We supply ventilation to small kitchens and workshops, and our installers ask for a fan that closes itself off when it isn't running.
Please design a square wall exhaust fan with a shutter worked by a pull cord.

1. Volume is 50,000 a year. Parts and assembly should cost no more than 16 US dollars per fan.
2. It must move at least 800 m³/h in free air, on 220 V, 60 Hz, drawing no more than 55 W.
3. It fits a 340 mm square opening framed with timber 45 mm wide. The installer fixes it from the room with four 4.5 mm wood screws into that timber.
4. Lead and cord apart, the front may be at most 470 mm square and stand at most 40 mm out from the wall.
5. A fixed insect screen stands 210 mm beyond the room-side face of the wall. Nothing may touch it, even while the shutter moves.
6. One person fits it from a ladder, so it may weigh at most 3.5 kg.
7. One pull on the cord starts the fan and opens the shutter; the next stops it and shuts the shutter. A pull may take at most 30 N and 35 mm.
8. When off, it must keep out rain and draughts. Water that does get in must drain outdoors. The outer parts stand in sun and rain.
9. It hangs with its blades at least 2.3 m above the floor. No opening between the room and the blades may pass a 12 mm rod.
10. For washing, the guard and the blades must come off from the room without tools. The guard must let go at a pull of 70 N or less.
11. It plugs into an earthed socket for 4.8 mm pins at 19 mm centres. Touchable metal that a fault could make live must be earthed, and a blocked fan left alone must make itself safe.

**Design reasoning**

**1. What the brief loads**

- Cord: 30 N. If a slat freezes shut, the closing spring takes 4 N of this and 26 N reaches the shutter.
- Rotor: I allow 20 W at the shaft. At 1,300 rpm (136 rad/s) that is 0.15 Nm.
- Mount: the motor weighs 0.98 kg, and about 1.2 kg with the impeller, hung in the middle of the air stream.

**2. Moving 800 m³/h on 55 W**

I choose a direct-drive axial impeller, 286 mm across, on a four-pole motor that runs at about 1,300 rpm and draws 45 W. The blades sweep 0.0547 m² with a mean pitch of about 0.29 m. Taking 75% of the swept volume, 0.0547 × 0.29 × 1,300 × 60 × 0.75 ≈ 930 m³/h. Flow grows with the cube of the diameter, so a like impeller of 272 mm would just reach 800, with nothing in hand for an estimate.

A two-pole motor at 2,700 rpm would need only a 213 mm impeller. But its shaft power is 20 × (2,700/1,300)³ × (213/286)⁵ ≈ 41 W, or about 90 W at the socket with the same motor efficiency. It loses.

The throat is 296 mm, which leaves 5 mm round the tips for sag, moulding tolerance and creep.

**3. Plastic or sheet steel**

The panel and the sleeve's four walls in 1 mm steel have about 0.28 m² of sheet, or 2.2 kg. With the motor that is 3.2 kg, before bell mouth, struts, impeller, guard and shutter. The 3.5 kg limit and the price both point to mouldings, and 50,000 a year pays for the moulds.

**4. Hanging the motor in the air**

A steel strap across the throat would be another part to buy, screw on and earth. Instead, three channel struts are moulded with the panel, 18 mm wide and up to 32 mm deep. They run from the throat's wall to a flanged ring, and their floors meet behind the motor as ties. The ring's bore is 90 mm and the motor's body 76 mm, so cooling air passes round the body through a 7 mm gap, which narrows to 3 mm at the motor's ear plate. I estimate the critical speed at 1,740 rpm, a third above running speed; a sample must confirm it.

**5. Fitting the wall**

- The panel is 420 mm square and covers the opening's edge by 40 mm.
- The screws lie on a 388 mm square, 24 mm outside the opening, near the middle of the timber. Their holes narrow from 5.4 to 4.9 mm and still pass a 4.5 mm screw.
- The skirt is 32 mm deep and the badge stands 1 mm proud. Motor and impeller sit mostly inside the wall.
- The sleeve's rim is 336 mm and passes the opening with 2 mm a side.
- The mains joints lie in the dry strip beside the sleeve, under a screwed cover.

**6. A shutter that follows the cord**

Slats blown open by the air would cost least. But a 55 g slat of 318 × 81 mm needs nearly 20 Pa over its whole face to stay well open, a large share of what a free-air fan makes. An electric actuator works, but adds a second drive to a 16 dollar fan. So the cord moves both switch and slats.

- **Slats.** There are four at 75 mm pitch, lapping by 6 mm. They swing to 185 mm beyond the wall's room face. Three slats at 100 mm pitch would reach 209.8 mm, which leaves nothing before the screen.
- **Slider.** The cord pulls an acetal slider down 28.5 mm. Its arm passes the sleeve's bulkhead, and its fork moves a link bar that turns all four cranks. From 7 to 19 mm of travel its cam presses the micro switch.
- **Latch.** A sprung wire runs round a heart-shaped cam and holds the slider at 23 mm, with the slats about 70° open. The next pull leads the wire out the other side.
- **Spring.** Wire of 0.7 mm, 7.3 mm mean diameter and 34 coils gives 70,000 × 0.7⁴ / (8 × 7.3³ × 34) = 0.16 N/mm. It pulls 4 N shut and 8.5 N at the stop.
- **Pull.** At the stop the slats add 4 × 0.055 × 9.81 × 39 / 12.4 ≈ 7 N. With friction I estimate 20 to 27 N.

**7. Keeping water out of the wiring**

The sleeve widens 1° toward the outside, so its floor drains outdoors through two weep holes. Its bulkhead closes off the panel's back. A shield on the slider covers the arm's slot from 9 mm of travel on. The motor cable has a drip loop before it passes the bulkhead.

**8. Guard and washing**

- The guard has 27 bars at 12.8 mm pitch, with gaps of 10.4 mm in front and 10.75 mm behind. The blades run about 13.5 mm behind the bars.
- Seven cross ribs at 43 mm pitch tie the bars. With the middle one alone, about 0.7 N on each of two bars would spread them to 12 mm, and a rod or finger could reach the running blades. The other six cut a bar's free length from 169 to 41 mm, so in bending the same spread takes 0.7 × (169/41)³ ≈ 49 N. A push on the bars' front edges also twists them, which leaves about 30 N. The six ribs close about 5% of the guard's free area; even if the flow fell as much, 930 × 0.95 ≈ 880 m³/h would remain.
- Four snap hooks hold it. The upper barbs are square and the lower ones ramped, so a pull at the bottom frees it.
- A winged cap nut holds the impeller. Its right-hand thread tightens when the fan starts.

**9. Materials and moulds**

- **Panel and wiring cover: ABS V0**, because they enclose mains joints. The struts open to the front, so the panel needs no slides for them.
- **Grille, impeller and cap nut: ABS.** The blades span 56° of their 60°, so they don't overlap and the mould pulls straight. The gate is drilled out with the bore, and the impeller is balanced.
- **Sleeve, slats and shutter frame: ASA**, for sun and rain. Seats and weep holes open to the parting.
- **Slider and link bar: acetal**, which slides dry.
- **Lead clamp: PA6; cord knob: PP.**
- **Latch wire: bent 301 stainless; closing spring: coiled 304 stainless.**

**10. Bought parts**

Motor with thermal fuse and earth terminal, 1.5 µF capacitor, 5 A roller switch, three-way terminal block, lead with earthed plug, M8 insert, 3 × 16 mm drive pin, cord, earth fittings, two washers and 22 tapping screws.

**11. Order of assembly**

1. Press the drive pin through the shaft and screw on the earth tag. Screw the motor into its ring from the front.
2. On the panel's back, lay in latch wire, slider with its cord, and spring. The slider must precede the sleeve, whose bulkhead shuts in its shield.
3. Fit switch, lead, capacitor, block and clamp; wire them and screw on the cover.
4. Screw on the sleeve.
5. Join slats and link bar on the bench, lay them into their seats from behind, and close these with the shutter frame.
6. Fit impeller, cap nut, grille and knob. Test insulation, earth and running.

**12. Check against the brief**

1. Cost: not costed. Moulded struts and a shutter without its own drive serve it; quotes and assembly time must be summed against the 16 dollars before release.
2. Airflow: about 880 to 930 m³/h estimated; to be tested. Input: met, 45 W of 55 by the motor's rating.
3. Opening and screws: met, a 336 mm rim in 340 mm and holes of at least 4.9 mm for 4.5 mm screws. In bare masonry the screws are only 34 mm from the opening's corner, so resin anchors are needed there.
4. Front: met, 420 mm square of 470 and 33 mm out of 40.
5. Screen: met, 185 mm of 210 at the widest swing.
6. Mass: met, about 3.0 kg before the cables, which leaves 0.5 kg for them; even 5 m of lead at 0.07 kg/m takes 0.35 kg.
7. On and off by turns: switch pressed by 19 mm, latched at 23 mm; to be tried on a sample. Stroke: met, 28.5 mm of 35. Force: 20 to 27 N estimated; to be tested.
8. Rain, draughts and drainage: to be tested. The shutter isn't airtight, and a suction of roughly 15 Pa outside starts to lift the slats. This stays open: the buyer must name the wind, and the spring be strengthened within the 30 N pull or the shut slats locked. The 2 mm gap round the rim needs a foam strip, which isn't in the model yet.
9. Guard: met at rest, 10.75 mm. Under a push: about 30 N on each of two bars to spread them to 12 mm, estimated; to be tested by pushing a 12 mm rod at the gaps. Height: up to the installer; the instructions must ask for the axis at 2.3 + 0.143 ≈ 2.45 m or more.
10. Washing without tools: met, by snap hooks and a winged nut; the instructions must say to unplug first. Guard release: 40 to 60 N estimated; to be tested.
11. Plug: met, earthed CEE 7/4 with 4.8 mm pins at 19 mm. The motor's case is earthed and its fuse opens if the rotor blocks; both to be tested.

Other trade-offs: the opening's lower edge must lie at least 168 mm below the fan's axis, or the sleeve's rim won't go in. The bosses may show faint sinks on the face. The impeller's bore has 0.1 mm of play so that it slides off.

design.py (build123d, millimetres) builds the pieces and their assembly, and ends with product, the parts list, where each made piece names the folder of its shop programs. Its other words: bodies: what moves as one, the first standing still; joins: how the copies of a body hold; joints: a tree, each at 0 in the pose drawn; holds_by: the pair that keeps a setting, or hand, or load; flexible: thin and springy; stops: copies that meet at the end of a range; loops: pins that close a linkage; followers: pushed along until they touch; springs: their two ends; cables: drawn only; order: each copy with the way it comes from, and how far; show: about six seconds of the product at work; stands: false if it is held, hung or bolted down; mounted: what a wall, door or bench holds; along: threaded on before the wire is fixed; pushed: stays until it is moved on; limbs: a latch, tab or flap that bends as part of its piece; yearly: how many are made in a year; spec: the ratings, loads, sizes and flows of such a product. Part 1 of 2:

FILE: design.py
"""Wall exhaust fan, 300 mm class, with a cord-worked shutter.

Pieces are drawn with x to the right, y up and z toward the room; depths count back from the panel's face.
"""
from math import asin, cos, degrees, radians, sin, tan

from build123d import *


WALL, THIN, RIB, DRAFT, PLAY = 2.5, 2, 1.5, 1, 0.2

# Panel
PANEL, PANEL_R, EDGE_R = 420, 10, 4
FIX_PITCH, FIX_D, RECESS_D, RECESS = 388, 5.5, 14, 5
REBATE_R, MOUTH_R, THROAT_R, LIP_R = 177, 170, 148, 144.5
STRUTS, STRUT_W, STRUT_RIB_R, STRUT_HOLE_R = (90, 210, 330), 18, 95, 134
EARS, EAR_R = (30, 150, 270), 50
SKIRT, REBATE, BELL, THROAT, THROAT_END, SEAT_END = 32, 10, 45, 86, 106, 118  # depths
SEAT_R, SEAT_H, FLANGE_R, EAR_BOSS, GRIP = 45, 20, 55, 13, 4.8
STIFFENERS, STIFFENER_L = (45, 135, 225), 70
BOSS_D, PILOT, CLEAR = 6.2, 2.3, 3.3  # for 2.9 mm tapping screws
DECK = REBATE + WALL  # where the bosses behind the face end

# Grille
RING_R, RING_W = 176.6, 6
BARS, BAR_PITCH, BAR_W = 27, 12.8, 2.4
CROSS_W, BADGE_L, BADGE_W = 5, 112, 26
CROSSES, CROSS_PITCH = 7, 43  # cross ribs that keep the bars from spreading
BAR_H, PROUD = REBATE, 1
HOOKS = {45: 0, 135: 0, 225: 0.9, 315: 0.9}  # angle: rise of the barb's back; the upper pair is square, the lower lets go
HOOK_W, HOOK_T, BARB, CATCH_R, CATCH = 12, 1.8, 1.2, 176.9, 18

# Impeller and motor
BLADES, TIP_R, BLADE_SPAN, TIP_ROUNDS = 6, 143, 56, (5, 8)
LEADING_EDGE = ((53, 79.5), (100, 86), (146, 93))  # radius, angle
BLADE_T = (2.8, 2.0)  # at root and tip
BLADE_ROWS = ((98, 29, 20.5), (78, 36.5, 33.5), (58, 47, 51.5), (38, 60, 73.5), (18, 75, 99))  # angle, depths at root and tip
HUB_R, HUB_FRONT, HUB_ROUND, WELL_R, CAP_R = 55, 25, 8, 23, 18
HUB_BACK, WELL, CAP_H, CAP_BOSS_R, WING_T = 76, 35, 16, 8, 3
SHAFT, BORE, THREAD_L, INSERT_D, INSERT_L = 8, 8.1, 12, 9, 10  # 8 mm motor shaft with an M8 end
PIN_D, PIN_L, PIN_AT = 3, 16, 54
MOTOR_R, MOTOR_FRONT, MOTOR_BACK = 38, 64, 110
EARTH_R, TOOTH_T, TAG_T, TAG_L = 24, 0.5, 0.8, 15  # the motor's own M4 earth terminal

# Sleeve and shutter
SLEEVE, SLEEVE_R, BACK = 324, 6, 138
RIM, RIM_R, RIM_T = 336, 12, 3
COLLAR_R, LUGS, LUG_R, WEEPS = 154.2, (45, 135, 225, 315), 166, (-100, 100)
SLATS, SLAT_PITCH, SLAT_L, SLAT_T, LAP, PIVOT_D, TOP_PIVOT = 4, 75, 318, 1.8, 6, 4, 140
CRANK, CRANK_ANGLE, ARM_X, ARM_FOOT, ARM_NECK = 20, 42, 151.5, 18, ((2.3, 0), (2.4, 5))
LINK_W, LINK_T, LINK_END, LINK_TAIL, LINK_PIN = 10, 3, 158.5, 40, 8
FRAME_X, FRAME_END, HOOD = 164.6, -96, 6
WINDOW = SLEEVE - 2 * THIN
LINK_X = ARM_X + WALL / 2 + 2 * PLAY + LINK_T / 2
PIVOT = BACK - PIVOT_D / 2 - PLAY
PIVOTS = [TOP_PIVOT - i * SLAT_PITCH for i in range(SLATS)]
MIDDLE = sum(PIVOTS) / SLATS
FRAME_SCREWS = [(x, MIDDLE + y) for x in (-FRAME_X, FRAME_X) for y in (-SLAT_PITCH, SLAT_PITCH)]
SHUT = degrees(asin((PIVOT_D + SLAT_T) / 2 / SLAT_PITCH))  # each slat lies on the bead of the next
CRANK_Y = CRANK * sin(radians(CRANK_ANGLE - SHUT))
CRANK_DEPTH = PIVOT - CRANK * cos(radians(CRANK_ANGLE - SHUT))
FORK_Y = PIVOTS[-1] + CRANK_Y - LINK_TAIL

# Slider, latch and spring, on the room side of the sleeve's bulkhead
HOLD, STROKE = 23, 28.5  # the slider's travel to where it latches, and to its stop
SLIDER_T, SLIDER_Y, SLIDER_TAIL, SHIELD_W, SHIELD_END, GROOVE_H = 3, (-173, -101), -63, 11, -138, 4
RELIEF, LEDGE_L = 3, 6  # the slider's foot clears the wall by so much; the ledge under its shield
FORK_ROOT, FORK_W, FORK_FALL, CORD_DEPTH = 18, 12, 6, 18
WIRE_D, WIRE_EYE, WIRE_BEND, WIRE_X, WIRE_Y, WIRE_L, WIRE_GUIDE = 1, 2.1, 2, 144.5, -200, 67, 22
HEART_H, KEEPER_L, KEEPER_AT, KEEPER_END = 3, 7, 63, 24  # the keeper's place along the wire, and its depth
# The heart cam's ribs, as depth and height from the unbent wire's tip with the slider latched
HEART = ((-2.5, -16), (7.5, 0), (7.5, 2.4), (6.7, 2.4), (6.6, 1.4), (3.3, -0.5), (2.5, -0.5), (2.5, 2.2), (1.7, 2.2), (-2.5, -5))
CROWN = ((0.9, 6.5), (4, 3), (4, 2), (4.8, 2), (4.8, 6.4), (5.8, 6.4), (9, 2.8), (10, 3.6), (6.6, 7.5), (0.9, 7.5))
RETURN = ((-5.4, -17), (-3, -23), (-1.8, -23), (-4.2, -17))
HEART_CORE = ((-1, -10.5), (3, -3.5), (3, -2), (1, -2), (-1, -5.4))  # cored from the other face
SPRING_D, SPRING_WIRE, SPRING_COILS, SPRING_FREE = 8, 0.7, 34, 37  # hooked round peg and boss, it pulls 4 N shut and 8.5 N at the stop
SPRING_X, SPRING_Y, SPRING_DEPTH, PEG_W = 163.5, -122, 8.5, 3.5
WIRE_DEPTH, WIRE_TIP = DECK + WIRE_D / 2, ARM_X - SLIDER_T / 2 - 0.3 - WIRE_X
PEG_Y = SLIDER_Y[0] + PEG_W
SPRING_L = SPRING_Y - BOSS_D / 2 - PEG_Y

# Wiring box, behind the face and outside the sleeve
LEAD_Y, LEAD_D, CORD_D = -140, 6.6, 1.5
LEAD_DEPTH, CABLE_D, CABLE_Y, CABLE_ANGLE, KNOB_R, KNOB_L = 9, 6, -59, -20, 6, 22
BOX_X, BOX_Y, BOX_H = (169, 206.8), (-182, -52), 18.5
COVER_SCREWS, COVER_EAR = [(177, -186.5), (195, -47.5)], (9, 11.5)
SWITCH_L, SWITCH_H, SWITCH_T, SWITCH_HOLES = 27.8, 15.9, 10.3, (10.3, 22.2)  # V-type micro switch
SWITCH_AT, LEVER_AT, ROLLER_AT, ROLLER_D = (179.5, -115), (-8.7, -11), (-17, 11), 4.8  # lever and roller from the switch's middle
TERMINALS, TAB_L = (-2.5, 11), 10  # normally open and common, 4.8 mm tabs
CAM_X, CAM_RAMP = 165, (7, 19)  # crest of the slider's cam, and the travel over which it rises
CAPACITOR_AT, BLOCK_AT, BLOCK_PITCH, BLOCK_W, BLOCK_H = (198, -80), (187, -167), 8, 16, 12
CLAMP_X, CLAMP_PITCH, CLAMP_W, CLAMP_T = 197, 16, 12, 3
SWITCH_DEPTH, ROLLER_Y = DECK + SWITCH_T / 2, SWITCH_AT[1] + ROLLER_AT[1]
SWITCH_SCREWS = [(SWITCH_AT[0] + side * SWITCH_HOLES[0] / 2, SWITCH_AT[1] + side * SWITCH_HOLES[1] / 2) for side in (-1, 1)]
CLAMP_SCREWS = [(CLAMP_X, LEAD_Y + side * CLAMP_PITCH / 2) for side in (-1, 1)]
BLOCK_SCREWS = [(BLOCK_AT[0], BLOCK_AT[1] + side * BLOCK_PITCH / 2) for side in (-1, 1)]
WIRE_SCREW, WASHER_SCREWS, WASHER_T = (WIRE_X - WIRE_EYE, WIRE_Y), [CAPACITOR_AT, (SPRING_X, SPRING_Y)], 0.8

UP, DOWN = (Align.CENTER, Align.CENTER, Align.MIN), (Align.CENTER, Align.CENTER, Align.MAX)


def polar(r, angle):
    return r * cos(radians(angle)), r * sin(radians(angle))


def lean(height, angle=DRAFT):
    return height * tan(radians(angle))


def block(width, length, z0, z1, draft=DRAFT, r=0):
    """A rectangle at z0, drawn to z1 and narrowing on the way."""
    with BuildPart() as body:
        with BuildSketch():
            RectangleRounded(width, length, r) if r else Rectangle(width, length)
        extrude(amount=abs(z1 - z0), taper=draft)
    return Pos(0, 0, z0) * Rot(0 if z1 > z0 else 180, 0, 0) * body.part


def turned(*points):
    """A body of revolution about z through (radius, z) points."""
    with BuildPart() as body:
        with BuildSketch(Plane.XZ):
            Polygon(*points, align=None)
        revolve(axis=Axis.Z)
    return body.part


def post(r, z0, z1, draft=DRAFT, bore=0):
    """A circle at z0, drawn to z1 and narrowing on the way; a bore is cored from z1."""
    height = abs(z1 - z0)
    return turned((max(bore / 2 - lean(height, 0.6), 0), z0), (r, z0), (r - lean(height, draft), z1), (bore / 2, z1))


def fin(x, *points):
    """A drafted rib at x that stands on z = 0, with these (y, z) corners."""
    with BuildPart() as rib:
        with BuildSketch(Plane.YZ):
            Polygon(*points, align=None)
        extrude(amount=WALL, both=True)
        add(block(WALL, PANEL, 0, SKIRT, 0.5), mode=Mode.INTERSECT)
    return Pos(x, 0) * rib.part


def corner_box(inset, z0, z1, draft=DRAFT, wider=0):
    """The wiring box's outline."""
    width, length = BOX_X[1] - BOX_X[0] - 2 * inset + wider, BOX_Y[1] - BOX_Y[0] - 2 * inset
    return Pos((sum(BOX_X) + wider) / 2, sum(BOX_Y) / 2) * block(width, length, z0, z1, draft, 3 - inset)


def lead_notch():
    return Pos(PANEL / 2, LEAD_Y) * block(12, LEAD_D + 1.5, -SKIRT, LEAD_D / 2 + 0.4 - LEAD_DEPTH, 0.6)


def cord_notch():
    return Pos(ARM_X, -PANEL / 2) * block(5, 12, -SKIRT, 2 * CORD_D - CORD_DEPTH, 3)


def spider(r, inset=0):
    """The room for the struts: flat at the back, and falling to the throat's end."""
    return turned((0, -THROAT), (r, -THROAT), (r - PLAY, inset - THROAT_END), (STRUT_HOLE_R - 10, inset - SEAT_END), (0, inset - SEAT_END))


def strut_hole():
    """Through a strut's floor at its outer end, up to the throat's lip."""
    return Pos(STRUT_HOLE_R + 10, 0) * block(20, STRUT_W - 2 * WALL + 0.6, -SEAT_END, -THROAT - WALL, 0.5) & post(THROAT_R + 0.1, -SEAT_END, -THROAT - WALL, 0.6)


def make_panel():
    with BuildPart() as panel:
        add(block(PANEL, PANEL, -SKIRT, 0, r=PANEL_R))
        fillet(panel.edges().group_by(Axis.Z)[-1], EDGE_R)
        add(block(PANEL - 2 * WALL, PANEL - 2 * WALL, -SKIRT, -WALL, r=PANEL_R - WALL), mode=Mode.SUBTRACT)
        fillet(panel.faces().filter_by(Plane.XY).sort_by(Axis.Z)[1].edges(), EDGE_R - WALL)

        # Recessed fixing holes, on feet that reach the wall
        with GridLocations(FIX_PITCH, FIX_PITCH, 2, 2):
            add([post(RECESS_D / 2 + THIN, -WALL, -RECESS - WALL, 3), post(FIX_D / 2 + WALL, -RECESS, -SKIRT)])
            add([post(RECESS_D / 2, 0, -RECESS, 3), post(FIX_D / 2, 0, -SKIRT, 0.5)], mode=Mode.SUBTRACT)

        # Stiffening ribs, and the wiring box's wall, which runs into the skirt
        for angle in STIFFENERS:
            add(Rot(0, 0, angle) * Pos(REBATE_R + STIFFENER_L / 2, 0) * block(STIFFENER_L, RIB, -WALL, -REBATE))
        add(corner_box(0, -WALL, -DECK, 0.6, 8) - corner_box(RIB, -DECK, -WALL, 0.6, 8) & block(PANEL - WALL, PANEL, 0, -SKIRT, 0))

        # The slider's groove, two posts that guide its shield, and its stop; the rebate's wall stops it above
        low = SLIDER_Y[0] - STROKE
        with Locations((ARM_X, (low + SLIDER_Y[1] + 4) / 2)), GridLocations(SLIDER_T + RIB + 2 * PLAY, 0, 2, 1):
            add(block(RIB, SLIDER_Y[1] - low - 4, -WALL, -WALL - GROOVE_H, 0.6))
        add(Pos(ARM_X - SHIELD_W / 2 - 3.5, SLIDER_Y[1] - 9) * block(7, 1.8, -WALL, 0.5 - SKIRT, 0.5))
        add(Pos(ARM_X + SHIELD_W / 2 + 0.9, SLIDER_Y[1] - 40) * block(1.8, 16, -WALL, 0.5 - SKIRT, 0.5))
        add(Pos(ARM_X, low - 3.7) * block(RIB, 7.4, -WALL, -DECK, 0.5))
        with Locations((WIRE_X, WIRE_Y + WIRE_GUIDE)):  # slotted rib that aims the latch wire
            add(block(6, RIB, -WALL, -DECK - 4, 0.5))
            add(block(WIRE_D + PLAY, 3, -DECK - 4, 2 - DECK, 0.5), mode=Mode.SUBTRACT)
        with Locations((WIRE_X - WIRE_D / 2 - PLAY - KEEPER_L / 2, WIRE_Y + KEEPER_AT)):  # keeper that holds its tip in the heart cam
            add(block(KEEPER_L, RIB, -WALL, -KEEPER_END, 0.5))

        # Grille rebate, bell mouth, and the throat with its lip
        Cylinder(REBATE_R + 2, DECK, align=DOWN, mode=Mode.SUBTRACT)
        with BuildSketch(Plane.XZ):
            with BuildLine():
                waist, slope = THROAT_R + lean(THROAT - BELL), (lean(1), 1)
                Polyline((MOUTH_R, -REBATE), (REBATE_R - PLAY, -REBATE), (REBATE_R, 0), (REBATE_R + WALL, 0), (REBATE_R + WALL - 0.2, -DECK), (MOUTH_R + 1.5, -DECK))
                Polyline((waist, -BELL), (THROAT_R, -THROAT), (LIP_R, -THROAT), (LIP_R, -THROAT - WALL), (THROAT_R - PLAY, -THROAT - WALL), (THROAT_R, -THROAT_END),
                         (THROAT_R + WALL - lean(THROAT_END - THROAT), -THROAT_END), (waist + WALL, -BELL))
                TangentArc((waist, -BELL), (MOUTH_R, -REBATE), tangent=slope)
                TangentArc((waist + WALL, -BELL), (MOUTH_R + 1.5, -DECK), tangent=slope)
            make_face()
        revolve(axis=Axis.Z)

        # A ledge on the rebate's back: the slider's shield runs between it and the bulkhead
        with Locations((ARM_X - (SLIDER_T + SHIELD_W) / 4, SLIDER_TAIL - STROKE - LEDGE_L / 2 - 1)):
            add(block(THIN, LEDGE_L, -DECK, THIN + 2 * PLAY - SKIRT, 0.5))

        # A window and a catch for each of the grille's hooks, and bosses for the sleeve on the bell's back
        catch = turned((REBATE_R - PLAY, -DECK), (REBATE_R + THIN, -DECK), (REBATE_R + THIN - 0.1, -CATCH), (CATCH_R, -CATCH))
        window = Pos(REBATE_R, 0) * block(8, HOOK_W + 2, -REBATE, -DECK, 0) & post(REBATE_R - PLAY, 0, -SKIRT, 0)
        lug = Pos(LUG_R, 0) * post(BOSS_D / 2 + PLAY, -REBATE, -SKIRT) - turned((0, 0), (MOUTH_R + 1, 0), (MOUTH_R + 1, -11), (MOUTH_R - 9, -18.5), (0, -18.5))
        with PolarLocations(0, len(HOOKS), min(HOOKS)):
            add(catch & Pos(REBATE_R, 0) * block(10, HOOK_W + 4, -DECK, -CATCH))
            add(window, mode=Mode.SUBTRACT)
        with PolarLocations(0, len(LUGS), LUGS[0]):
            add(lug)
            add(Pos(LUG_R, 0) * post(PILOT / 2, -SKIRT, 15 - SKIRT, 0.5), mode=Mode.SUBTRACT)

        # Three like channel struts that run into the throat's wall; the slotted rib of the last one pinches the motor cable
        body = Pos(THROAT_R / 2, 0) * block(THROAT_R + 8, STRUT_W, -THROAT, -SEAT_END) & spider(THROAT_R + 1)
        channel = Pos(SEAT_R + WALL + 60, 0) * block(120, STRUT_W - 2 * WALL, -THROAT, -SEAT_END) & spider(LIP_R, WALL)
        with PolarLocations(0, len(STRUTS), STRUTS[0]):
            add(body)
            add(channel, mode=Mode.SUBTRACT)
            for side in (-1, 1):
                add(Pos(STRUT_RIB_R, side * (GRIP + 5) / 2) * block(THIN, 5, -SEAT_END, -THROAT - 2, 0.5) & spider(THROAT_R, 1))
            add(strut_hole(), mode=Mode.SUBTRACT)

        # Motor seat: a flanged ring, open so that air washes the motor; the struts' floors meet behind it as ties
        add([post(FLANGE_R, -THROAT, -THROAT - WALL), post(SEAT_R + WALL, -THROAT, -THROAT - SEAT_H)])
        with PolarLocations(0, len(STRUTS), STRUTS[0]):
            add(channel, mode=Mode.SUBTRACT)
        add(post(SEAT_R, -THROAT, WALL - SEAT_END), mode=Mode.SUBTRACT)
        with PolarLocations(EAR_R, len(EARS), EARS[0]):
            add(post(4.4, -THROAT, -THROAT - EAR_BOSS))
            add(post(1.7, -THROAT, -THROAT - EAR_BOSS, 0.6), mode=Mode.SUBTRACT)  # for 4.2 mm tapping screws
        add(Rot(0, 0, STRUTS[-1]) * Pos(SEAT_R, 0) * block(12, CABLE_D + 2, -THROAT, -THROAT - 2 * CABLE_D, 3), mode=Mode.SUBTRACT)

        # Screw bosses, a web from the nearest to the box's wall, the lead's saddle, and notches for lead and pull cord
        with Locations(*SWITCH_SCREWS, *COVER_SCREWS, *CLAMP_SCREWS, *BLOCK_SCREWS, *WASHER_SCREWS, WIRE_SCREW):
            add(post(BOSS_D / 2, -WALL, -DECK, 0.6, bore=PILOT))
        with Locations((BOX_X[0] + 2, SWITCH_SCREWS[0][1])):
            add(block(2, 4, -WALL, 0.5 - DECK, 0.5))
        with Locations((CLAMP_X, LEAD_Y)):
            add(block(RIB, CLAMP_PITCH - 4, -WALL, LEAD_D / 2 - LEAD_DEPTH - 0.5))
        add([lead_notch(), cord_notch()], mode=Mode.SUBTRACT)
    return panel.part


def hook_face(rise):
    """Radius and z along a hook's outer face, from its root to the barb's crest."""
    return (RING_R, -THIN), (CATCH_R - 0.1, -CATCH - 0.1), (CATCH_R + BARB, -CATCH - 0.1 - rise)


def make_grille():
    inner = RING_R - RING_W
    with BuildPart() as grille:
        with GridLocations(BAR_PITCH, 0, BARS, 1):
            add(block(BAR_W, 2 * RING_R, 0, -BAR_H))
        with GridLocations(0, CROSS_PITCH, 1, CROSSES):
            add(block(2 * RING_R, BAR_W, 0, -BAR_H))
        Cylinder(inner + 1, 4 * BAR_H, mode=Mode.INTERSECT)
        add(turned((inner, 0), (RING_R, 0), (RING_R, -THIN), (inner + WALL, -THIN), (inner + WALL - 0.2, -REBATE), (inner + 0.2, -REBATE)))

        # Cross rib that swells into the badge
        with BuildSketch(Plane.XY.offset(-1)):
            with BuildLine():
                half = [(BADGE_L / 2, CROSS_W / 2), (0.3 * BADGE_L, 0.3 * BADGE_W)]
                Spline(*[(-x, y) for x, y in half], (0, BADGE_W / 2), *half[::-1], tangents=((1, 0), (1, 0)))
                for side in (-1, 1):
                    Polyline((side * BADGE_L / 2, CROSS_W / 2), (side * (inner + 1), CROSS_W / 2), (side * (inner + 1), 0))
                mirror(about=Plane.XZ)
            make_face()
        extrude(amount=1 + PROUD, dir=(0, 0, 1))
        fillet(grille.edges().group_by(Axis.Z)[-1], 0.6)

        # Snap hooks with a shallow lead-in, which also centre the ring
        for angle, rise in HOOKS.items():
            tip = -CATCH - 6
            hook = turned(*hook_face(rise), (CATCH_R + BARB, -CATCH - 1.5), (RING_R - 0.3, tip), (RING_R - HOOK_T + 0.5, tip), (RING_R - HOOK_T, -THIN))
            add(Rot(0, 0, angle) * (hook & Pos(RING_R, 0) * block(10, HOOK_W, 0, tip)))
    return grille.part


def blade_sheet(front, back):
    """The cambered blade surface, thickened by so much at (root, tip) to the front and to the back."""
    root, tip = HUB_R - 5, TIP_R + 4
    sections = []
    for angle, at_root, at_tip in BLADE_ROWS:
        corners = (root, front[0] - at_root), (tip, front[1] - at_tip), (tip, -back[1] - at_tip), (root, -back[0] - at_root)
        sections.append(Wire.make_polygon([(*polar(r, angle), z) for r, z in corners]))
    return Solid.make_loft(sections)


def swept_sector(ahead, behind):
    """The outline between two copies of the leading edge, turned by these angles."""
    with BuildSketch() as outline:
        with BuildLine():
            a, b = [ThreePointArc(*[polar(r, angle + turn) for r, angle in LEADING_EDGE]) for turn in (ahead, -behind)]
            RadiusArc(a @ 0, b @ 0, LEADING_EDGE[0][0])
            RadiusArc(a @ 1, b @ 1, LEADING_EDGE[-1][0])
        make_face()
    return outline.sketch


def behind_blade():
    """What lies behind one blade's middle surface."""
    return blade_sheet((0, 0), (70, 70)) & extrude(swept_sector(1.5, 360 / BLADES), THROAT, dir=(0, 0, -1))


def blade():
    with BuildPart() as one:
        with BuildSketch() as outline:
            add(swept_sector(0, BLADE_SPAN))
            Circle(TIP_R, mode=Mode.INTERSECT)
            tips = outline.vertices().sort_by_distance((0, 0, 0))[-2:].sort_by(Axis.X)
            for tip, r in zip(tips, TIP_ROUNDS):
                fillet(outline.vertices().sort_by_distance(tip)[0], r)
        extrude(amount=THROAT, dir=(0, 0, -1))
        half = [t / 2 for t in BLADE_T]
        add(blade_sheet(half, half), mode=Mode.INTERSECT)
    return one.part

def make_impeller():
    # Behind each blade the hub's wall drafts the other way
    pad = behind_blade() & post(HUB_R + 0.6, -HUB_FRONT, -HUB_BACK, 0.6, bore=2 * HUB_R - 3)
    inside, end = -HUB_FRONT - WALL, -PIN_AT - PIN_D
    with BuildPart() as impeller:
        with BuildSketch(Plane.XZ) as hub:
            Polygon((BORE / 2, -WELL), (WELL_R - 1, -WELL), (WELL_R, -HUB_FRONT), (HUB_R - 0.5, -HUB_FRONT), (HUB_R, -HUB_BACK), (HUB_R - WALL, -HUB_BACK),
                    (HUB_R - WALL - 0.5, inside), (WELL_R + WALL, inside), (WELL_R + WALL - 1, -WELL - WALL), (7.3, -WELL - WALL), (7, end), (BORE / 2, end), align=None)
            for x, r in ((HUB_R - 0.5, HUB_ROUND), (HUB_R - WALL - 0.5, HUB_ROUND - WALL), (WELL_R, 1.5), (WELL_R - 1, 1), (WELL_R + WALL, 0.6), (7.3, 1)):
                fillet(hub.vertices().filter_by(lambda v: abs(v.X - x) < 0.01), r)
        revolve(axis=Axis.Z)

        # Ribs inside the hub and the slot for the drive pin
        room = turned((6, -WELL - 1), (WELL_R + 1, -WELL - 1), (WELL_R + 1, inside + 1), (HUB_R - 7, inside + 1), (HUB_R - 2, inside - 4), (HUB_R - 2, 2 - PIN_AT), (6, 2 - PIN_AT))
        with PolarLocations(0, BLADES, 180 / BLADES):
            add(room & Pos(HUB_R / 2, 0) * block(HUB_R, 1.7, -HUB_FRONT, -PIN_AT, 0.6))
        with BuildSketch(Plane.YZ):
            with Locations((0, end - PLAY / 2)):
                SlotCenterToCenter(2 * PIN_D, PIN_D + PLAY, rotation=90)
        extrude(amount=PIN_L / 2, both=True, mode=Mode.SUBTRACT)

        with PolarLocations(0, BLADES):
            add(pad)
            add(blade())
    return impeller.part


def make_cap_nut():
    with BuildPart() as cap:
        add(post(CAP_BOSS_R, 0, CAP_H))
        fillet(cap.edges().group_by(Axis.Z)[-1], 2)
        with BuildSketch(Plane.XZ) as wings:  # with room for a fingertip on each side
            Trapezoid(2 * CAP_R - 1, CAP_H - 1, 88, align=(Align.CENTER, Align.MIN))
            fillet(wings.vertices().group_by(Axis.Y)[-1], 3)
        add(extrude(wings.sketch, WING_T, both=True, mode=Mode.PRIVATE) & block(3 * CAP_R, WING_T, 0, CAP_H))
        add(post(CAP_R, 0, THIN))
        add(post(INSERT_D / 2, 0, CAP_H - WALL, 0.5), mode=Mode.SUBTRACT)  # for a knurled heat-set M8 insert, right hand, which the start tightens
    return cap.part


def rim_notches():
    """Open seats for the slats' pins, and weep holes at the floor's outer end."""
    seats = [Pos(x, y) * block(14, PIVOT_D + 2 * PLAY, -BACK, PIVOT_D + 2 * PLAY - BACK) for x in (-FRAME_X, FRAME_X) for y in PIVOTS]
    return seats + [Pos(x, -FRAME_X) * block(12, 14, -BACK, RIM_T + 2 - BACK, 3) for x in WEEPS]


def sill_step():
    return Pos(0, -WINDOW / 2) * block(WINDOW - 2 * PLAY, 24, -BACK, 1 - BACK, 3)


def make_sleeve():  # it widens toward the outside, so its floor drains outdoors; its bulkhead keeps the wet from the panel's back
    with BuildPart() as sleeve:
        add(block(SLEEVE, SLEEVE, -BACK, -SKIRT, r=SLEEVE_R))
        fillet(sleeve.edges().group_by(Axis.Z)[-1], WALL)
        add(block(RIM, RIM, -BACK, RIM_T - BACK, r=RIM_R))
        with Locations(*FRAME_SCREWS):
            add(post(BOSS_D / 2 + 0.1, -BACK, 12 - BACK))
            add(post(PILOT / 2, -BACK, 10 - BACK, 0.5), mode=Mode.SUBTRACT)
        add(block(WINDOW, WINDOW, -BACK, -SKIRT - THIN, r=SLEEVE_R - THIN), mode=Mode.SUBTRACT)
        add([*rim_notches(), sill_step()], mode=Mode.SUBTRACT)

        # The bulkhead's openings: bell mouth, motor cable, slotted screw holes, and the slider's arm
        with BuildSketch(Plane.XY.offset(-SKIRT)):
            Circle(COLLAR_R)
            with PolarLocations(COLLAR_R, 1, CABLE_ANGLE):
                SlotOverall(2 * CABLE_D, CABLE_D)
            with PolarLocations(LUG_R, len(LUGS), LUGS[0]):
                SlotOverall(CLEAR + 2, CLEAR)
            with Locations((ARM_X, FORK_Y + FORK_FALL - STROKE / 2)):
                RectangleRounded(SLIDER_T + 2, FORK_ROOT + STROKE + 6, 1)
        extrude(amount=-THIN, mode=Mode.SUBTRACT)
    return sleeve.part


def make_slat():
    width, (y, z) = SLAT_PITCH + LAP, polar(CRANK, 90 - CRANK_ANGLE)
    with BuildPart() as slat:
        # Crank arm and its pin
        with BuildSketch(Plane.YZ.offset(ARM_X)):
            Polygon((-ARM_FOOT, 0), *ARM_NECK, (y, z - 3), (y - 2, z + 3.3), align=None)
            with Locations((y, z)):
                Circle(4)
        extrude(amount=2, both=True)
        with Locations((ARM_X, 0)):
            add(block(WALL, 60, 0, CRANK + 2, 0.7), mode=Mode.INTERSECT)
        with BuildSketch(Plane.YZ.offset(ARM_X)):
            with Locations((y, z)):
                Circle(PIVOT_D / 2)
        extrude(amount=LINK_END - ARM_X)
        chamfer(slat.edges().group_by(Axis.X)[-1], 0.6)

        # Blade, drip edge, and the bead that runs out into the pivot pins
        with Locations((0, -width / 2)):
            Box(SLAT_L, width, SLAT_T)
        with Locations((0, 1 - width)):
            add(block(SLAT_L - 1, SLAT_T, 0, -4, 3))
        Cylinder(PIVOT_D / 2, 2 * FRAME_X, rotation=(0, 90, 0))
    return slat.part


def make_shutter_frame():  # its legs close the pins' seats, and its head sheds rain over the top slat
    head = TOP_PIVOT + PIVOT_D / 2 + 0.5
    with BuildPart() as frame:
        add(block(RIM, RIM, 0, -WALL, r=RIM_R))
        with Locations((0, head - RIM / 2)):
            add(block(WINDOW + 2 * RIB, RIM + 2 * RIB, -WALL, -WALL - HOOD, 0.5, r=1 + RIB))
            add(block(WINDOW + PLAY, RIM + PLAY, -WALL - HOOD, 0, 0.5, r=1), mode=Mode.SUBTRACT)
        with Locations((0, FRAME_END - RIM / 2)):
            add(block(2 * RIM, RIM, -WALL - HOOD, 0), mode=Mode.SUBTRACT)
        with Locations(*FRAME_SCREWS):
            Hole(CLEAR / 2)
    return frame.part


def make_link_bar():
    span = (SLATS - 1) * SLAT_PITCH
    with BuildPart() as link:
        with BuildSketch():
            with Locations((0, -LINK_TAIL / 2)):
                SlotCenterToCenter(span + LINK_TAIL, LINK_W, rotation=90)
        extrude(amount=LINK_T / 2, both=True)
        with GridLocations(0, SLAT_PITCH, 1, SLATS):
            add(post(PIVOT_D, LINK_T / 2, LINK_END - LINK_X))
            Hole((PIVOT_D + PLAY) / 2)
        with Locations((0, -span / 2 - LINK_TAIL, -LINK_T / 2)):  # pin for the slider's fork
            Cylinder(PIVOT_D / 2, LINK_PIN, align=DOWN)
    return link.part


def make_switch_slider():  # drawn lying flat, with x as the depth
    (low, high), front, back, face = SLIDER_Y, WALL + PLAY, SKIRT - PLAY, SLIDER_T / 2
    root, tip, jaw = FORK_Y + FORK_FALL, PIVOT - 7, (PIVOT_D + PLAY) / 2
    crotch, latched = PIVOT - CRANK - PIVOT_D, (WIRE_DEPTH, WIRE_Y + WIRE_L + HOLD)
    with BuildPart() as slider:
        # Plate, and the arm that falls toward the outside and ends in a fork for the link bar's pin
        with BuildSketch():
            Polygon((front, low), (back - RELIEF, low), (back - RELIEF, SHIELD_END - RELIEF), (back, SHIELD_END),
                    (back, root - FORK_ROOT / 2), (crotch, FORK_Y - FORK_W / 2), (tip, FORK_Y - FORK_W / 2), (tip, FORK_Y - jaw - 1.5),
                    (tip - 2.5, FORK_Y - jaw), (crotch, FORK_Y - jaw), (crotch, FORK_Y + jaw), (tip - 2.5, FORK_Y + jaw), (tip, FORK_Y + jaw + 1.5), (tip, FORK_Y + FORK_W / 2),
                    (crotch, FORK_Y + FORK_W / 2), (back, root + FORK_ROOT / 2), (back, SLIDER_TAIL), (back - 4, SLIDER_TAIL), (SWITCH_DEPTH - 1.5, ROLLER_Y + STROKE + 3),
                    (DECK + 1, high), (front, high), align=None)
            with Locations((CORD_DEPTH, low + 5)):
                Circle(CORD_D * 0.75, mode=Mode.SUBTRACT)
        extrude(amount=face, both=True)
        with Locations((back - THIN / 2, (SLIDER_TAIL + SHIELD_END) / 2)):  # shield that covers the bulkhead's slot while the shutter is open
            add([block(THIN, SLIDER_TAIL - SHIELD_END, 0, side * SHIELD_W / 2, 0.5) for side in (-1, 1)])

        # Heart cam: the first pull leads the wire's tip into its notch, the next one out and down the other side
        with BuildSketch(Plane.XY.offset(-face)):
            with Locations(latched):
                for rib in (HEART, CROWN, RETURN):
                    Polygon(*rib, align=None)
        extrude(amount=-HEART_H)
        with BuildSketch(Plane.XY.offset(face)):
            with Locations(latched):
                Polygon(*HEART_CORE, align=None)
        extrude(amount=-HEART_H, mode=Mode.SUBTRACT)

        # Cam for the micro switch, and the spring's peg with its lip
        crest, peg, end = CAM_X - ARM_X, SPRING_X - ARM_X, ROLLER_Y + STROKE + 3
        foot, top = (ROLLER_Y + travel for travel in CAM_RAMP)
        add(fin(SWITCH_DEPTH, (foot - 0.2, 0), (end, 0), (end - 0.2, crest), (top, crest), (foot, crest - 5.5)))
        add(fin(SPRING_DEPTH, (low, 0), (PEG_Y + 5, 0), (PEG_Y, peg - SPRING_D / 2), (PEG_Y - 0.1, peg + 3), (low - 2, peg + 3), (low - 2, peg + 1), (low - 0.2, peg + 1)))
    return slider.part


def make_latch_wire():  # drawn about its eye
    with BuildPart() as wire:
        with BuildLine() as path:
            FilletPolyline((WIRE_EYE + WIRE_TIP, WIRE_L), (WIRE_EYE, WIRE_L), (WIRE_EYE, 0), radius=WIRE_BEND)
            CenterArc((0, 0), WIRE_EYE, 0, -180)
            Line((-WIRE_EYE, 0), (-WIRE_EYE, 2 * WIRE_EYE))
        with BuildSketch(Plane.YZ.offset(WIRE_EYE + WIRE_TIP)):
            with Locations((WIRE_L, 0)):
                Circle(WIRE_D / 2)
        sweep(path=path.line)
    return wire.part


def make_closing_spring():  # drawn between peg and boss; its hooks, which reach round them, are left off
    with BuildPart() as spring:
        Cylinder(SPRING_D / 2, SPRING_L, align=UP)
        Hole(SPRING_D / 2 - SPRING_WIRE)
    return spring.part


def cover_notches():
    """One pinches the motor cable's sheath; the switch's body shuts the other, where its lever comes out."""
    return [Pos(BOX_X[0], CABLE_Y) * block(12, CABLE_D + 0.5, 0, 0.7 - CABLE_D, 3), Pos(BOX_X[0], SWITCH_AT[1] + 0.7) * block(12, SWITCH_L + 1.5, 0, 2 - SWITCH_T, 3)]


def make_wiring_cover():
    with BuildPart() as cover:
        add(corner_box(0, 0, -BOX_H))
        fillet(cover.edges().group_by(Axis.Z)[0], RIB)
        with BuildSketch():
            with Locations(*COVER_SCREWS):
                RectangleRounded(*COVER_EAR, 2)
                Circle(CLEAR / 2, mode=Mode.SUBTRACT)
        extrude(amount=-THIN)
        add([corner_box(THIN, 0, THIN - BOX_H), *cover_notches()], mode=Mode.SUBTRACT)
    return cover.part


def make_lead_clamp():
    with BuildPart() as clamp:
        with BuildSketch():
            SlotCenterToCenter(CLAMP_PITCH, CLAMP_W, rotation=90)
            with GridLocations(0, CLAMP_PITCH, 1, 2):
                Circle(CLEAR / 2, mode=Mode.SUBTRACT)
        extrude(amount=-CLAMP_T)
        add(block(THIN, LEAD_D + 1, 0, 1, 15))  # tooth that bites the sheath
    return clamp.part


def make_cord_knob():
    with BuildPart() as knob:
        add(turned((1, KNOB_L), (3.5, KNOB_L), (KNOB_R, THIN), (KNOB_R, 0), (KNOB_R - RIB, 0), (2.2, KNOB_L - THIN), (1, KNOB_L - THIN)))
        fillet(knob.edges().group_by(Axis.Z)[-1].sort_by(SortBy.RADIUS)[-1], 1.5)
    return knob.part


# Bought parts


def make_motor():
    with BuildPart() as motor:
        with Locations((0, 0, -MOTOR_FRONT)):
            Cylinder(MOTOR_R, MOTOR_BACK - MOTOR_FRONT, align=DOWN)
            fillet(motor.edges().filter_by(GeomType.CIRCLE), 5)
            Cone(13, 11, 5, align=UP)
        with BuildSketch(Plane.XY.offset(-THROAT)):
            Circle(MOTOR_R + 4)
            with PolarLocations(EAR_R - 6, len(EARS), EARS[0]):
                SlotOverall(24, 13)
            with PolarLocations(EAR_R, len(EARS), EARS[0]):
                Circle(2.3, mode=Mode.SUBTRACT)
        extrude(amount=THIN)
        with Locations((*polar(EARTH_R, STRUTS[-1]), -MOTOR_BACK)):
            Cylinder(2, 7, align=UP, mode=Mode.SUBTRACT)
        add(motor_rotor(0.03, 0.1), mode=Mode.SUBTRACT)
    return motor.part


def motor_rotor(play=0, end_float=0):
    r, front, back = SHAFT / 2 + play, end_float - MOTOR_FRONT - 12, 12 - MOTOR_BACK - end_float
    tip = THREAD_L - WELL
    return turned((0, tip), (r, tip), (r, front), (20 + 10 * play, front), (20 + 10 * play, back), (r, back), (r, back - 9), (0, back - 9))


def make_motor_shaft():
    with BuildPart() as shaft:
        add(motor_rotor())
        with Locations((0, 0, -PIN_AT)):
            Cylinder(PIN_D / 2, 2 * SHAFT, rotation=(0, 90, 0), mode=Mode.SUBTRACT)
    return shaft.part


def make_cap_insert():
    return washer(SHAFT, INSERT_D, -INSERT_L)


def make_drive_pin():  # ISO 8742; the three raised grooves are drawn as a swelling
    with BuildPart() as pin:
        Cylinder(PIN_D / 2, PIN_L)
        chamfer(pin.edges().filter_by(GeomType.CIRCLE), 0.3)
        Cylinder(PIN_D / 2 + 0.02, PIN_L / 3)
    return pin.part


def make_micro_switch():
    with BuildPart() as switch:
        add(block(SWITCH_H, SWITCH_L, 0, -SWITCH_T, 0, r=2))
        with Locations(*[(x - SWITCH_AT[0], y - SWITCH_AT[1]) for x, y in SWITCH_SCREWS]):
            Hole(3.1 / 2)
        with Locations((0, 0, -SWITCH_T / 2)):
            with Locations(*[(x, SWITCH_L / 2) for x in TERMINALS]):
                Box(0.5, 2 * TAB_L, 4.8)
            with Locations((SWITCH_H / 2, SWITCH_L / 2 - TAB_L)):  # the common tab comes out underneath
                Box(2 * TERMINALS[1] - SWITCH_H + 0.5, 0.5, 4.8)
            with Locations(LEVER_AT):
                Box(2.4, 3, 6.4)
                Box(3, 4, 4.4, mode=Mode.SUBTRACT)
                Cylinder(0.4, 6.4)
    return switch.part


def make_switch_lever():
    with BuildPart() as lever:
        with BuildSketch(Plane.XY.offset(-SWITCH_T / 2)):
            with BuildLine():
                Line(LEVER_AT, ROLLER_AT)
            trace(line_width=0.5)
            with Locations(ROLLER_AT):
                Circle(ROLLER_D / 2)
            with Locations(LEVER_AT):
                Circle(0.9)
                Circle(0.45, mode=Mode.SUBTRACT)
        extrude(amount=2.15, both=True)
    return lever.part


def make_capacitor():
    with BuildPart() as capacitor:
        with Locations((24, 0, -WALL - 1)):
            Box(37, 12, 22, align=DOWN)
        with Locations((0, 0, -DECK)):
            Box(11, 9, THIN, align=DOWN)
            Hole(4.3 / 2)
    return capacitor.part


def make_terminal_block():
    with BuildPart() as strip:
        Box(3 * BLOCK_PITCH - 1, BLOCK_W, BLOCK_H, align=DOWN)
        with GridLocations(BLOCK_PITCH, 0, 2, 1):
            Hole(3.1 / 2)
        with Locations((0, 0, -4)), GridLocations(BLOCK_PITCH, 0, 3, 1):
            Cylinder(1.6, BLOCK_W, rotation=(90, 0, 0), mode=Mode.SUBTRACT)
        with Locations((0, 0, -BLOCK_H)), GridLocations(BLOCK_PITCH, 9, 3, 2):
            Cylinder(1.75, 4, align=UP, mode=Mode.SUBTRACT)
    return strip.part


def washer(bore, d, thickness):
    return turned((bore / 2, 0), (d / 2, 0), (d / 2, thickness), (bore / 2, thickness))


def make_earth_tag():
    with BuildPart() as tag:
        add(washer(4.3, 8, TAG_T))
        with Locations((6, 0)):
            Box(6, 3, TAG_T, align=UP)
        with Locations((TAG_L - 4, 0, 1.7)):
            Cylinder(1.7, 8, rotation=(0, 90, 0))
    return tag.part


def make_earth_screw():
    return turned((0, -6), (2, -6), (2, 0), (4, 0), (4, 1.8), (2.6, 3.1), (0, 3.1))


def make_plug():  # CEE 7/4: 4.8 mm pins at 19 mm; its side earth clips are left off
    with BuildPart() as plug:
        add(turned((0, 0), (5, 0), (7, 18), (16, 30), (18, 31), (18, 48), (0, 48)))
        with Locations((-9.5, 0, 48), (9.5, 0, 48)):
            Cylinder(2.4, 19, align=UP)
    return plug.part


def tapping_screw(d, length):
    head, high = 0.95 * d, 0.83 * d
    return turned((0, -length), (0.1 * d, -length), (d / 2, 0.8 * d - length), (d / 2, 0), (head, 0), (head, 0.58 * high), (0.65 * head, high), (0, high))


HEIGHT = PANEL / 2 + CORD_D  # the pull cord runs out under the lower edge
FAN = Pos(0, 0, HEIGHT) * Rot(90, 0, 0)
FLIP = Rot(180, 0, 0)
EARTH = FAN * Rot(0, 0, STRUTS[-1]) * Pos(EARTH_R, 0, -MOTOR_BACK) * FLIP
PLUG_AT, KNOB_AT = (310, 110, 18), (262, 52, KNOB_R)


def at(x, y, depth):
    """A point of the fan in the room's axes."""
    return [x, depth, y + HEIGHT]


if __name__ == "__main__":
    slat = make_slat()
    screw, block_screw, motor_screw = tapping_screw(2.9, 9.5), tapping_screw(2.9, 19), tapping_screw(4.2, 13)

    assembly = Compound(children=[
        FAN * make_panel(),  # Panel-1
        FAN * make_grille(),  # Grille-1
        FAN * make_impeller(),  # Impeller-1
        FAN * Pos(0, 0, -WELL) * make_cap_nut(),  # Cap nut-1
        FAN * Pos(0, 0, -WELL) * FLIP * make_cap_insert(),  # Cap insert-1
        FAN * make_motor(),  # Motor-1
        FAN * make_motor_shaft(),  # Motor shaft-1
        FAN * Pos(0, 0, -PIN_AT) * Rot(0, 90, 0) * make_drive_pin(),  # Drive pin-1
        EARTH * washer(4.3, 8, TOOTH_T),  # Tooth washer-1
        EARTH * Pos(0, 0, TOOTH_T) * make_earth_tag(),  # Earth tag-1
        EARTH * Pos(0, 0, TOOTH_T + TAG_T) * make_earth_screw(),  # Earth screw-1
        *[FAN * Pos(*polar(EAR_R, a), THIN - THROAT) * motor_screw for a in EARS],  # Motor screw
        FAN * make_sleeve(),  # Sleeve-1
        *[FAN * Pos(0, y, -PIVOT) * Rot(SHUT, 0, 0) * slat for y in PIVOTS],  # Slat
        FAN * Pos(0, 0, -BACK) * make_shutter_frame(),  # Shutter frame-1
        FAN * Pos(LINK_X, MIDDLE + CRANK_Y, -CRANK_DEPTH) * Rot(0, 90, 0) * make_link_bar(),  # Link bar-1
        FAN * Pos(ARM_X, 0) * Rot(0, 90, 0) * make_switch_slider(),  # Switch slider-1
        FAN * Pos(*WIRE_SCREW, -WIRE_DEPTH) * make_latch_wire(),  # Latch wire-1
        FAN * Pos(SPRING_X, PEG_Y, -SPRING_DEPTH) * Rot(-90, 0, 0) * make_closing_spring(),  # Closing spring-1
        FAN * Pos(*SWITCH_AT, -DECK) * make_micro_switch(),  # Micro switch-1
        FAN * Pos(*SWITCH_AT, -DECK) * make_switch_lever(),  # Switch lever-1
        FAN * Pos(*CAPACITOR_AT) * Rot(0, 0, -90) * make_capacitor(),  # Capacitor-1
        FAN * Pos(*BLOCK_AT, -DECK) * Rot(0, 0, 90) * make_terminal_block(),  # Terminal block-1
        FAN * Pos(0, 0, -DECK) * make_wiring_cover(),  # Wiring cover-1
        FAN * Pos(CLAMP_X, LEAD_Y, -DECK) * make_lead_clamp(),  # Lead clamp-1
        *[FAN * Pos(*p, -DECK - THIN) * FLIP * screw for p in COVER_SCREWS],  # Screw
        *[FAN * Pos(*p, -DECK - CLAMP_T) * FLIP * screw for p in CLAMP_SCREWS],  # Screw
        *[FAN * Pos(*p, -DECK - under) * FLIP * washer(3.2, 9, WASHER_T) for p, under in zip(WASHER_SCREWS, (THIN, 0))],  # Washer
        *[FAN * Pos(*p, -DECK - under - WASHER_T) * FLIP * screw for p, under in zip(WASHER_SCREWS, (THIN, 0))],  # Screw
        FAN * Pos(*WIRE_SCREW, -DECK - WIRE_D) * FLIP * screw,  # Screw-7
        *[FAN * Pos(*p, -DECK - BLOCK_H) * FLIP * block_screw for p in BLOCK_SCREWS],  # Block screw
        *[FAN * Pos(*p, -DECK - SWITCH_T) * FLIP * block_screw for p in SWITCH_SCREWS],  # Block screw
        *[FAN * Pos(*polar(LUG_R, a), -SKIRT - THIN) * FLIP * screw for a in LUGS],  # Sleeve screw
        *[FAN * Pos(*p, -BACK - WALL) * FLIP * screw for p in FRAME_SCREWS],  # Sleeve screw
        Pos(*KNOB_AT) * Rot(0, -90, 0) * Pos(0, 0, -KNOB_L + THIN) * make_cord_knob(),  # Cord knob-1
        Pos(*PLUG_AT) * Rot(-90, 0, 0) * make_plug(),  # Plug-1
    ])

WHITE = "#eef0f2 plastic"
MOTOR = "capacitor-run fan motor 220 V 60 Hz 45 W 1300 rpm with thermal fuse and earth terminal"
SWITCH = "V-type micro switch 250 V 5 A, normally open, with roller lever and 4.8 mm tabs"
X, FRONT, REAR = [1, 0, 0], [0, -1, 0], [0, 1, 0]


def copies(piece, first, last):
    return [f"{piece}-{n}" for n in range(first, last + 1)]


def cable(d, colour, *stations):
    return {"d": d, "finish": f"{colour} plastic", "through": [s if len(s) == 3 else ["frame", *s] for s in stations]}


def along(angle, r, depth):
    return at(*polar(r, angle), depth)


def outward(angle):
    return [cos(radians(angle)), 0, sin(radians(angle))]


LEFT, RISE, FALL = [-1, 0, 0], [0, 0, 1], [0, 0, -1]
LEAD_END, CABLE_END = at(CLAMP_X - 8, LEAD_Y, LEAD_DEPTH), at(BOX_X[0] + 5, CABLE_Y, DECK + 2.7)
CABLE_START = along(STRUTS[-1], MOTOR_R, THROAT + 8)
LIVE_OUT, LIVE_IN = [at(SWITCH_AT[0] + x, SWITCH_AT[1] + SWITCH_L / 2 + TAB_L - 1, SWITCH_DEPTH) for x in TERMINALS]
GROUND, NEUTRAL, AUXILIARY = [[at(BLOCK_AT[0] + end * (BLOCK_W / 2 - 1), BLOCK_AT[1] + way * BLOCK_PITCH, DECK + 4) for end in (-1, 1)] for way in (1, 0, -1)]
cables = [
    # Power lead: live to the switch, neutral and earth to the block; all green cores are green and yellow
    cable(LEAD_D, "white", (PLUG_AT, FRONT), ([295, 50, 55], [-1, -1, 1]), ([252, 14, 80], LEFT), (at(PANEL / 2 + 2, LEAD_Y, LEAD_DEPTH), LEFT), (LEAD_END, LEFT)),
    cable(2, "brown", (LEAD_END, LEFT), (at(184, -130, 9), RISE), (at(189.5, -110, 9), RISE), (at(189.5, -78, 9), RISE), (at(190, -71, 13), REAR), (LIVE_IN, FALL)),
    cable(2, "green", (LEAD_END, LEFT), (at(182, -145, 17), REAR), (at(192, -151, 24), X), (at(201, -157, 20), FRONT), (GROUND[1], LEFT)),
    cable(2, "blue", (LEAD_END, LEFT), (at(173, -152, 19), FALL), (NEUTRAL[0], X)),
    # Four-core motor cable along a strut, with a drip loop before the bulkhead: common, main, auxiliary and earth
    cable(CABLE_D, "white", (CABLE_START, outward(STRUTS[-1])), (along(STRUTS[-1], STRUT_HOLE_R - 12, THROAT + 9), outward(STRUTS[-1])),
          (along(STRUTS[-1], STRUT_HOLE_R + 1, THROAT_END + 2), REAR), (along(STRUTS[-1], THROAT_R + 14, THROAT_END + 2), FRONT), (at(139, -98, 70), FRONT),
          (along(CABLE_ANGLE, COLLAR_R + 3, SKIRT + 1), FRONT), (at(BOX_X[0] - 3, CABLE_Y, DECK + 3), X), (CABLE_END, X)),
    cable(1.6, "black", (CABLE_END, X), (at(178, -72, SWITCH_DEPTH), FALL), (LIVE_OUT, FALL)),
    *[cable(1.6, colour, (CABLE_END, X), (at(179.5, -80, depth), FALL), (at(179.5, -132, depth), FALL), ([174, depth + 3, way[0][2] + 5], FALL), (way[0], X))
      for colour, way, depth in (("green", GROUND, 10), ("blue", NEUTRAL, 7), ("red", AUXILIARY, 4))],
    cable(1.6, "green", (along(STRUTS[-1], MOTOR_R + 3, THROAT + 8), REAR), (along(STRUTS[-1], SEAT_R - 2, MOTOR_BACK - 2), REAR),
          (along(STRUTS[-1], EARTH_R + TAG_L, MOTOR_BACK + 2.2), outward(STRUTS[-1] + 180))),
    # Capacitor leads
    *[cable(1.6, "black", (at(CAPACITOR_AT[0] + 4, CAPACITOR_AT[1] - 42.5, depth), FALL), (at(202.5, -156, depth), FALL), (way[1], LEFT)) for way, depth in ((NEUTRAL, 20), (AUXILIARY, 23))],
    cable(CORD_D, "white", ["slider", at(ARM_X, SLIDER_Y[0], CORD_DEPTH), FALL], (at(ARM_X, 5 - PANEL / 2, CORD_DEPTH), FALL), ([ARM_X + 3, SKIRT, 1], REAR),
          ([190, 38, 12], [1, 0, 1]), ([232, 36, 45], X), ([238, 38, 32], [-1, 0, -1]), ([218, 42, 26], [-1, 0, -1]), ([235, 48, 8], X), (KNOB_AT, X)),
    cable(CORD_D, "white", (KNOB_AT, X), ([290, 45, 8], FRONT), ([250, 36, 22], LEFT), ([190, 36, 2], LEFT), ([160, 10, CORD_D / 2], FRONT),
          ([168, -2, CORD_D / 2], [3, -1, 0]), ([188, -5, CORD_D / 2], X)),
]

product = {
    "name": "Wall exhaust fan with cord-worked shutter",
    "yearly": 50000,
    "pieces": {
        "Panel": {"folder": "panel", "material": "ABS V0", "finish": WHITE},
        "Grille": {"folder": "grille", "material": "ABS", "finish": WHITE},
        "Impeller": {"folder": "impeller", "material": "ABS", "finish": WHITE},
        "Cap nut": {"folder": "cap_nut", "material": "ABS", "finish": WHITE},
        "Sleeve": {"folder": "sleeve", "material": "ASA", "finish": WHITE},
        "Slat": {"folder": "slat", "material": "ASA", "finish": WHITE},
        "Shutter frame": {"folder": "shutter_frame", "material": "ASA", "finish": WHITE},
        "Link bar": {"folder": "link_bar", "material": "acetal (POM)", "finish": WHITE},
        "Switch slider": {"folder": "switch_slider", "material": "acetal (POM)", "finish": WHITE},
        "Latch wire": {"folder": "latch_wire", "material": "stainless spring steel 301", "finish": "stainless steel", "flexible": True},
        "Closing spring": {"folder": "closing_spring", "material": "stainless steel 304", "finish": "stainless steel"},
        "Wiring cover": {"folder": "wiring_cover", "material": "ABS V0", "finish": WHITE},
        "Lead clamp": {"folder": "lead_clamp", "material": "PA6", "finish": WHITE},
        "Cord knob": {"folder": "cord_knob", "material": "PP", "finish": WHITE},
        "Motor": {"bought": MOTOR, "finish": "zinc steel", "material": "steel", "grams": 750,
                  "threads": [{"male": False, "d": 4, "pitch": 0.7, "from": [*polar(EARTH_R, STRUTS[-1]), -MOTOR_BACK], "to": [*polar(EARTH_R, STRUTS[-1]), 7 - MOTOR_BACK]}]},
        "Motor shaft": {"bought": MOTOR, "finish": "steel", "material": "steel", "grams": 230,
                        "threads": [{"male": True, "d": SHAFT, "pitch": 1.25, "from": [0, 0, THREAD_L - WELL], "to": [0, 0, -WELL - 2]}]},
        "Micro switch": {"bought": SWITCH, "finish": "black plastic", "material": "PBT-GF30 V0", "grams": 6},
        "Switch lever": {"bought": SWITCH, "finish": "stainless steel", "material": "stainless steel 304", "grams": 0.6},
        "Capacitor": {"bought": "motor run capacitor CBB61 1.5 uF 450 V, safety class S2", "finish": "black plastic", "material": "PBT-GF30 V0", "grams": 14},
        "Terminal block": {"bought": "terminal block 3-way, 8 mm pitch, 250 V 3 A", "finish": "white plastic", "material": "PA6 V0", "grams": 6},
        "Plug": {"bought": "moulded plug CEE 7/4 250 V, earthed, on its 3 x 0.75 mm2 lead", "finish": "white plastic", "material": "PVC", "grams": 40},
        "Cap insert": {"bought": "INSERT M8x10"},
        "Drive pin": {"bought": "centre-grooved pin 3 x 16, ISO 8742", "finish": "steel", "material": "steel", "grams": 0.9},
        "Earth tag": {"bought": "crimp ring terminal M4", "finish": "tin", "material": "copper", "grams": 0.6},
        "Tooth washer": {"bought": "serrated lock washer M4, DIN 6798 A", "finish": "stainless steel", "material": "stainless spring steel 301", "grams": 0.1},
        "Earth screw": {"bought": "ISO7045 M4x6", "finish": "stainless steel", "material": "stainless steel 304"},
        "Washer": {"bought": "large washer M3, ISO 7093", "finish": "zinc steel", "material": "steel", "grams": 0.3},
        "Block screw": {"bought": "TAPPING 2.9x19"},
        "Sleeve screw": {"bought": "TAPPING 2.9x9.5", "finish": "stainless steel", "material": "stainless steel 304"},
        "Motor screw": {"bought": "TAPPING 4.2x13"},
        "Screw": {"bought": "TAPPING 2.9x9.5"},
    },
    "bodies": {
        "frame": ["Panel-1"],
        "rotor": ["Motor shaft-1", "Drive pin-1", "Impeller-1", "Cap nut-1", "Cap insert-1"],
        "slider": ["Switch slider-1"],
        "lever": ["Switch lever-1"],
        "link": ["Link bar-1"],
        **{f"slat {n}": [f"Slat-{n}"] for n in range(1, SLATS + 1)},
    },
    "joins": [["Grille-1", "Panel-1", "snap"], ["Drive pin-1", "Motor shaft-1", "press"], ["Cap insert-1", "Cap nut-1", "press"]],
    "joints": [
        {"name": "spin", "type": "hinge", "on": "frame", "moves": "rotor", "at": at(0, 0, THROAT), "axis": FRONT},
        {"name": "pull", "type": "slide", "on": "frame", "moves": "slider", "at": at(ARM_X, sum(SLIDER_Y) / 2, CORD_DEPTH), "axis": FALL, "range": [0, STROKE],
         "holds_by": ["Latch wire-1", "Switch slider-1"]},
        {"name": "switch", "type": "hinge", "on": "frame", "moves": "lever", "at": at(SWITCH_AT[0] + LEVER_AT[0], SWITCH_AT[1] + LEVER_AT[1], SWITCH_DEPTH), "axis": REAR, "range": [0, 14]},
        *[{"name": f"slat {n}", "type": "hinge", "on": "frame", "moves": f"slat {n}", "at": at(0, y, PIVOT), "axis": X} for n, y in enumerate(PIVOTS, 1)],
        {"name": "crank", "type": "hinge", "on": "slat 1", "moves": "link", "at": at(LINK_X, PIVOTS[0] + CRANK_Y, CRANK_DEPTH), "axis": X},
    ],
    "loops": [
        {"between": ["slider", "link"], "type": "slot", "at": at(ARM_X, FORK_Y, CRANK_DEPTH), "axis": X, "along": REAR},
        *[{"between": ["link", f"slat {n}"], "at": at(LINK_X, y + CRANK_Y, CRANK_DEPTH), "axis": X} for n, y in enumerate(PIVOTS[1:], 2)],
    ],
    "limbs": [{"name": "latch", "of": "Latch wire-1", "box": [[0, 4, -1], [10, WIRE_L + 1, 1]], "at": at(WIRE_X, WIRE_Y + 4, WIRE_DEPTH), "axis": [-1, 0, 0], "range": [-3.5, 8.5]}],
    "followers": [{"joint": "switch", "between": ["Switch lever-1", "Switch slider-1"], "toward": -1},
                  {"joint": "latch", "between": ["latch", "Switch slider-1"], "pushed": True}],
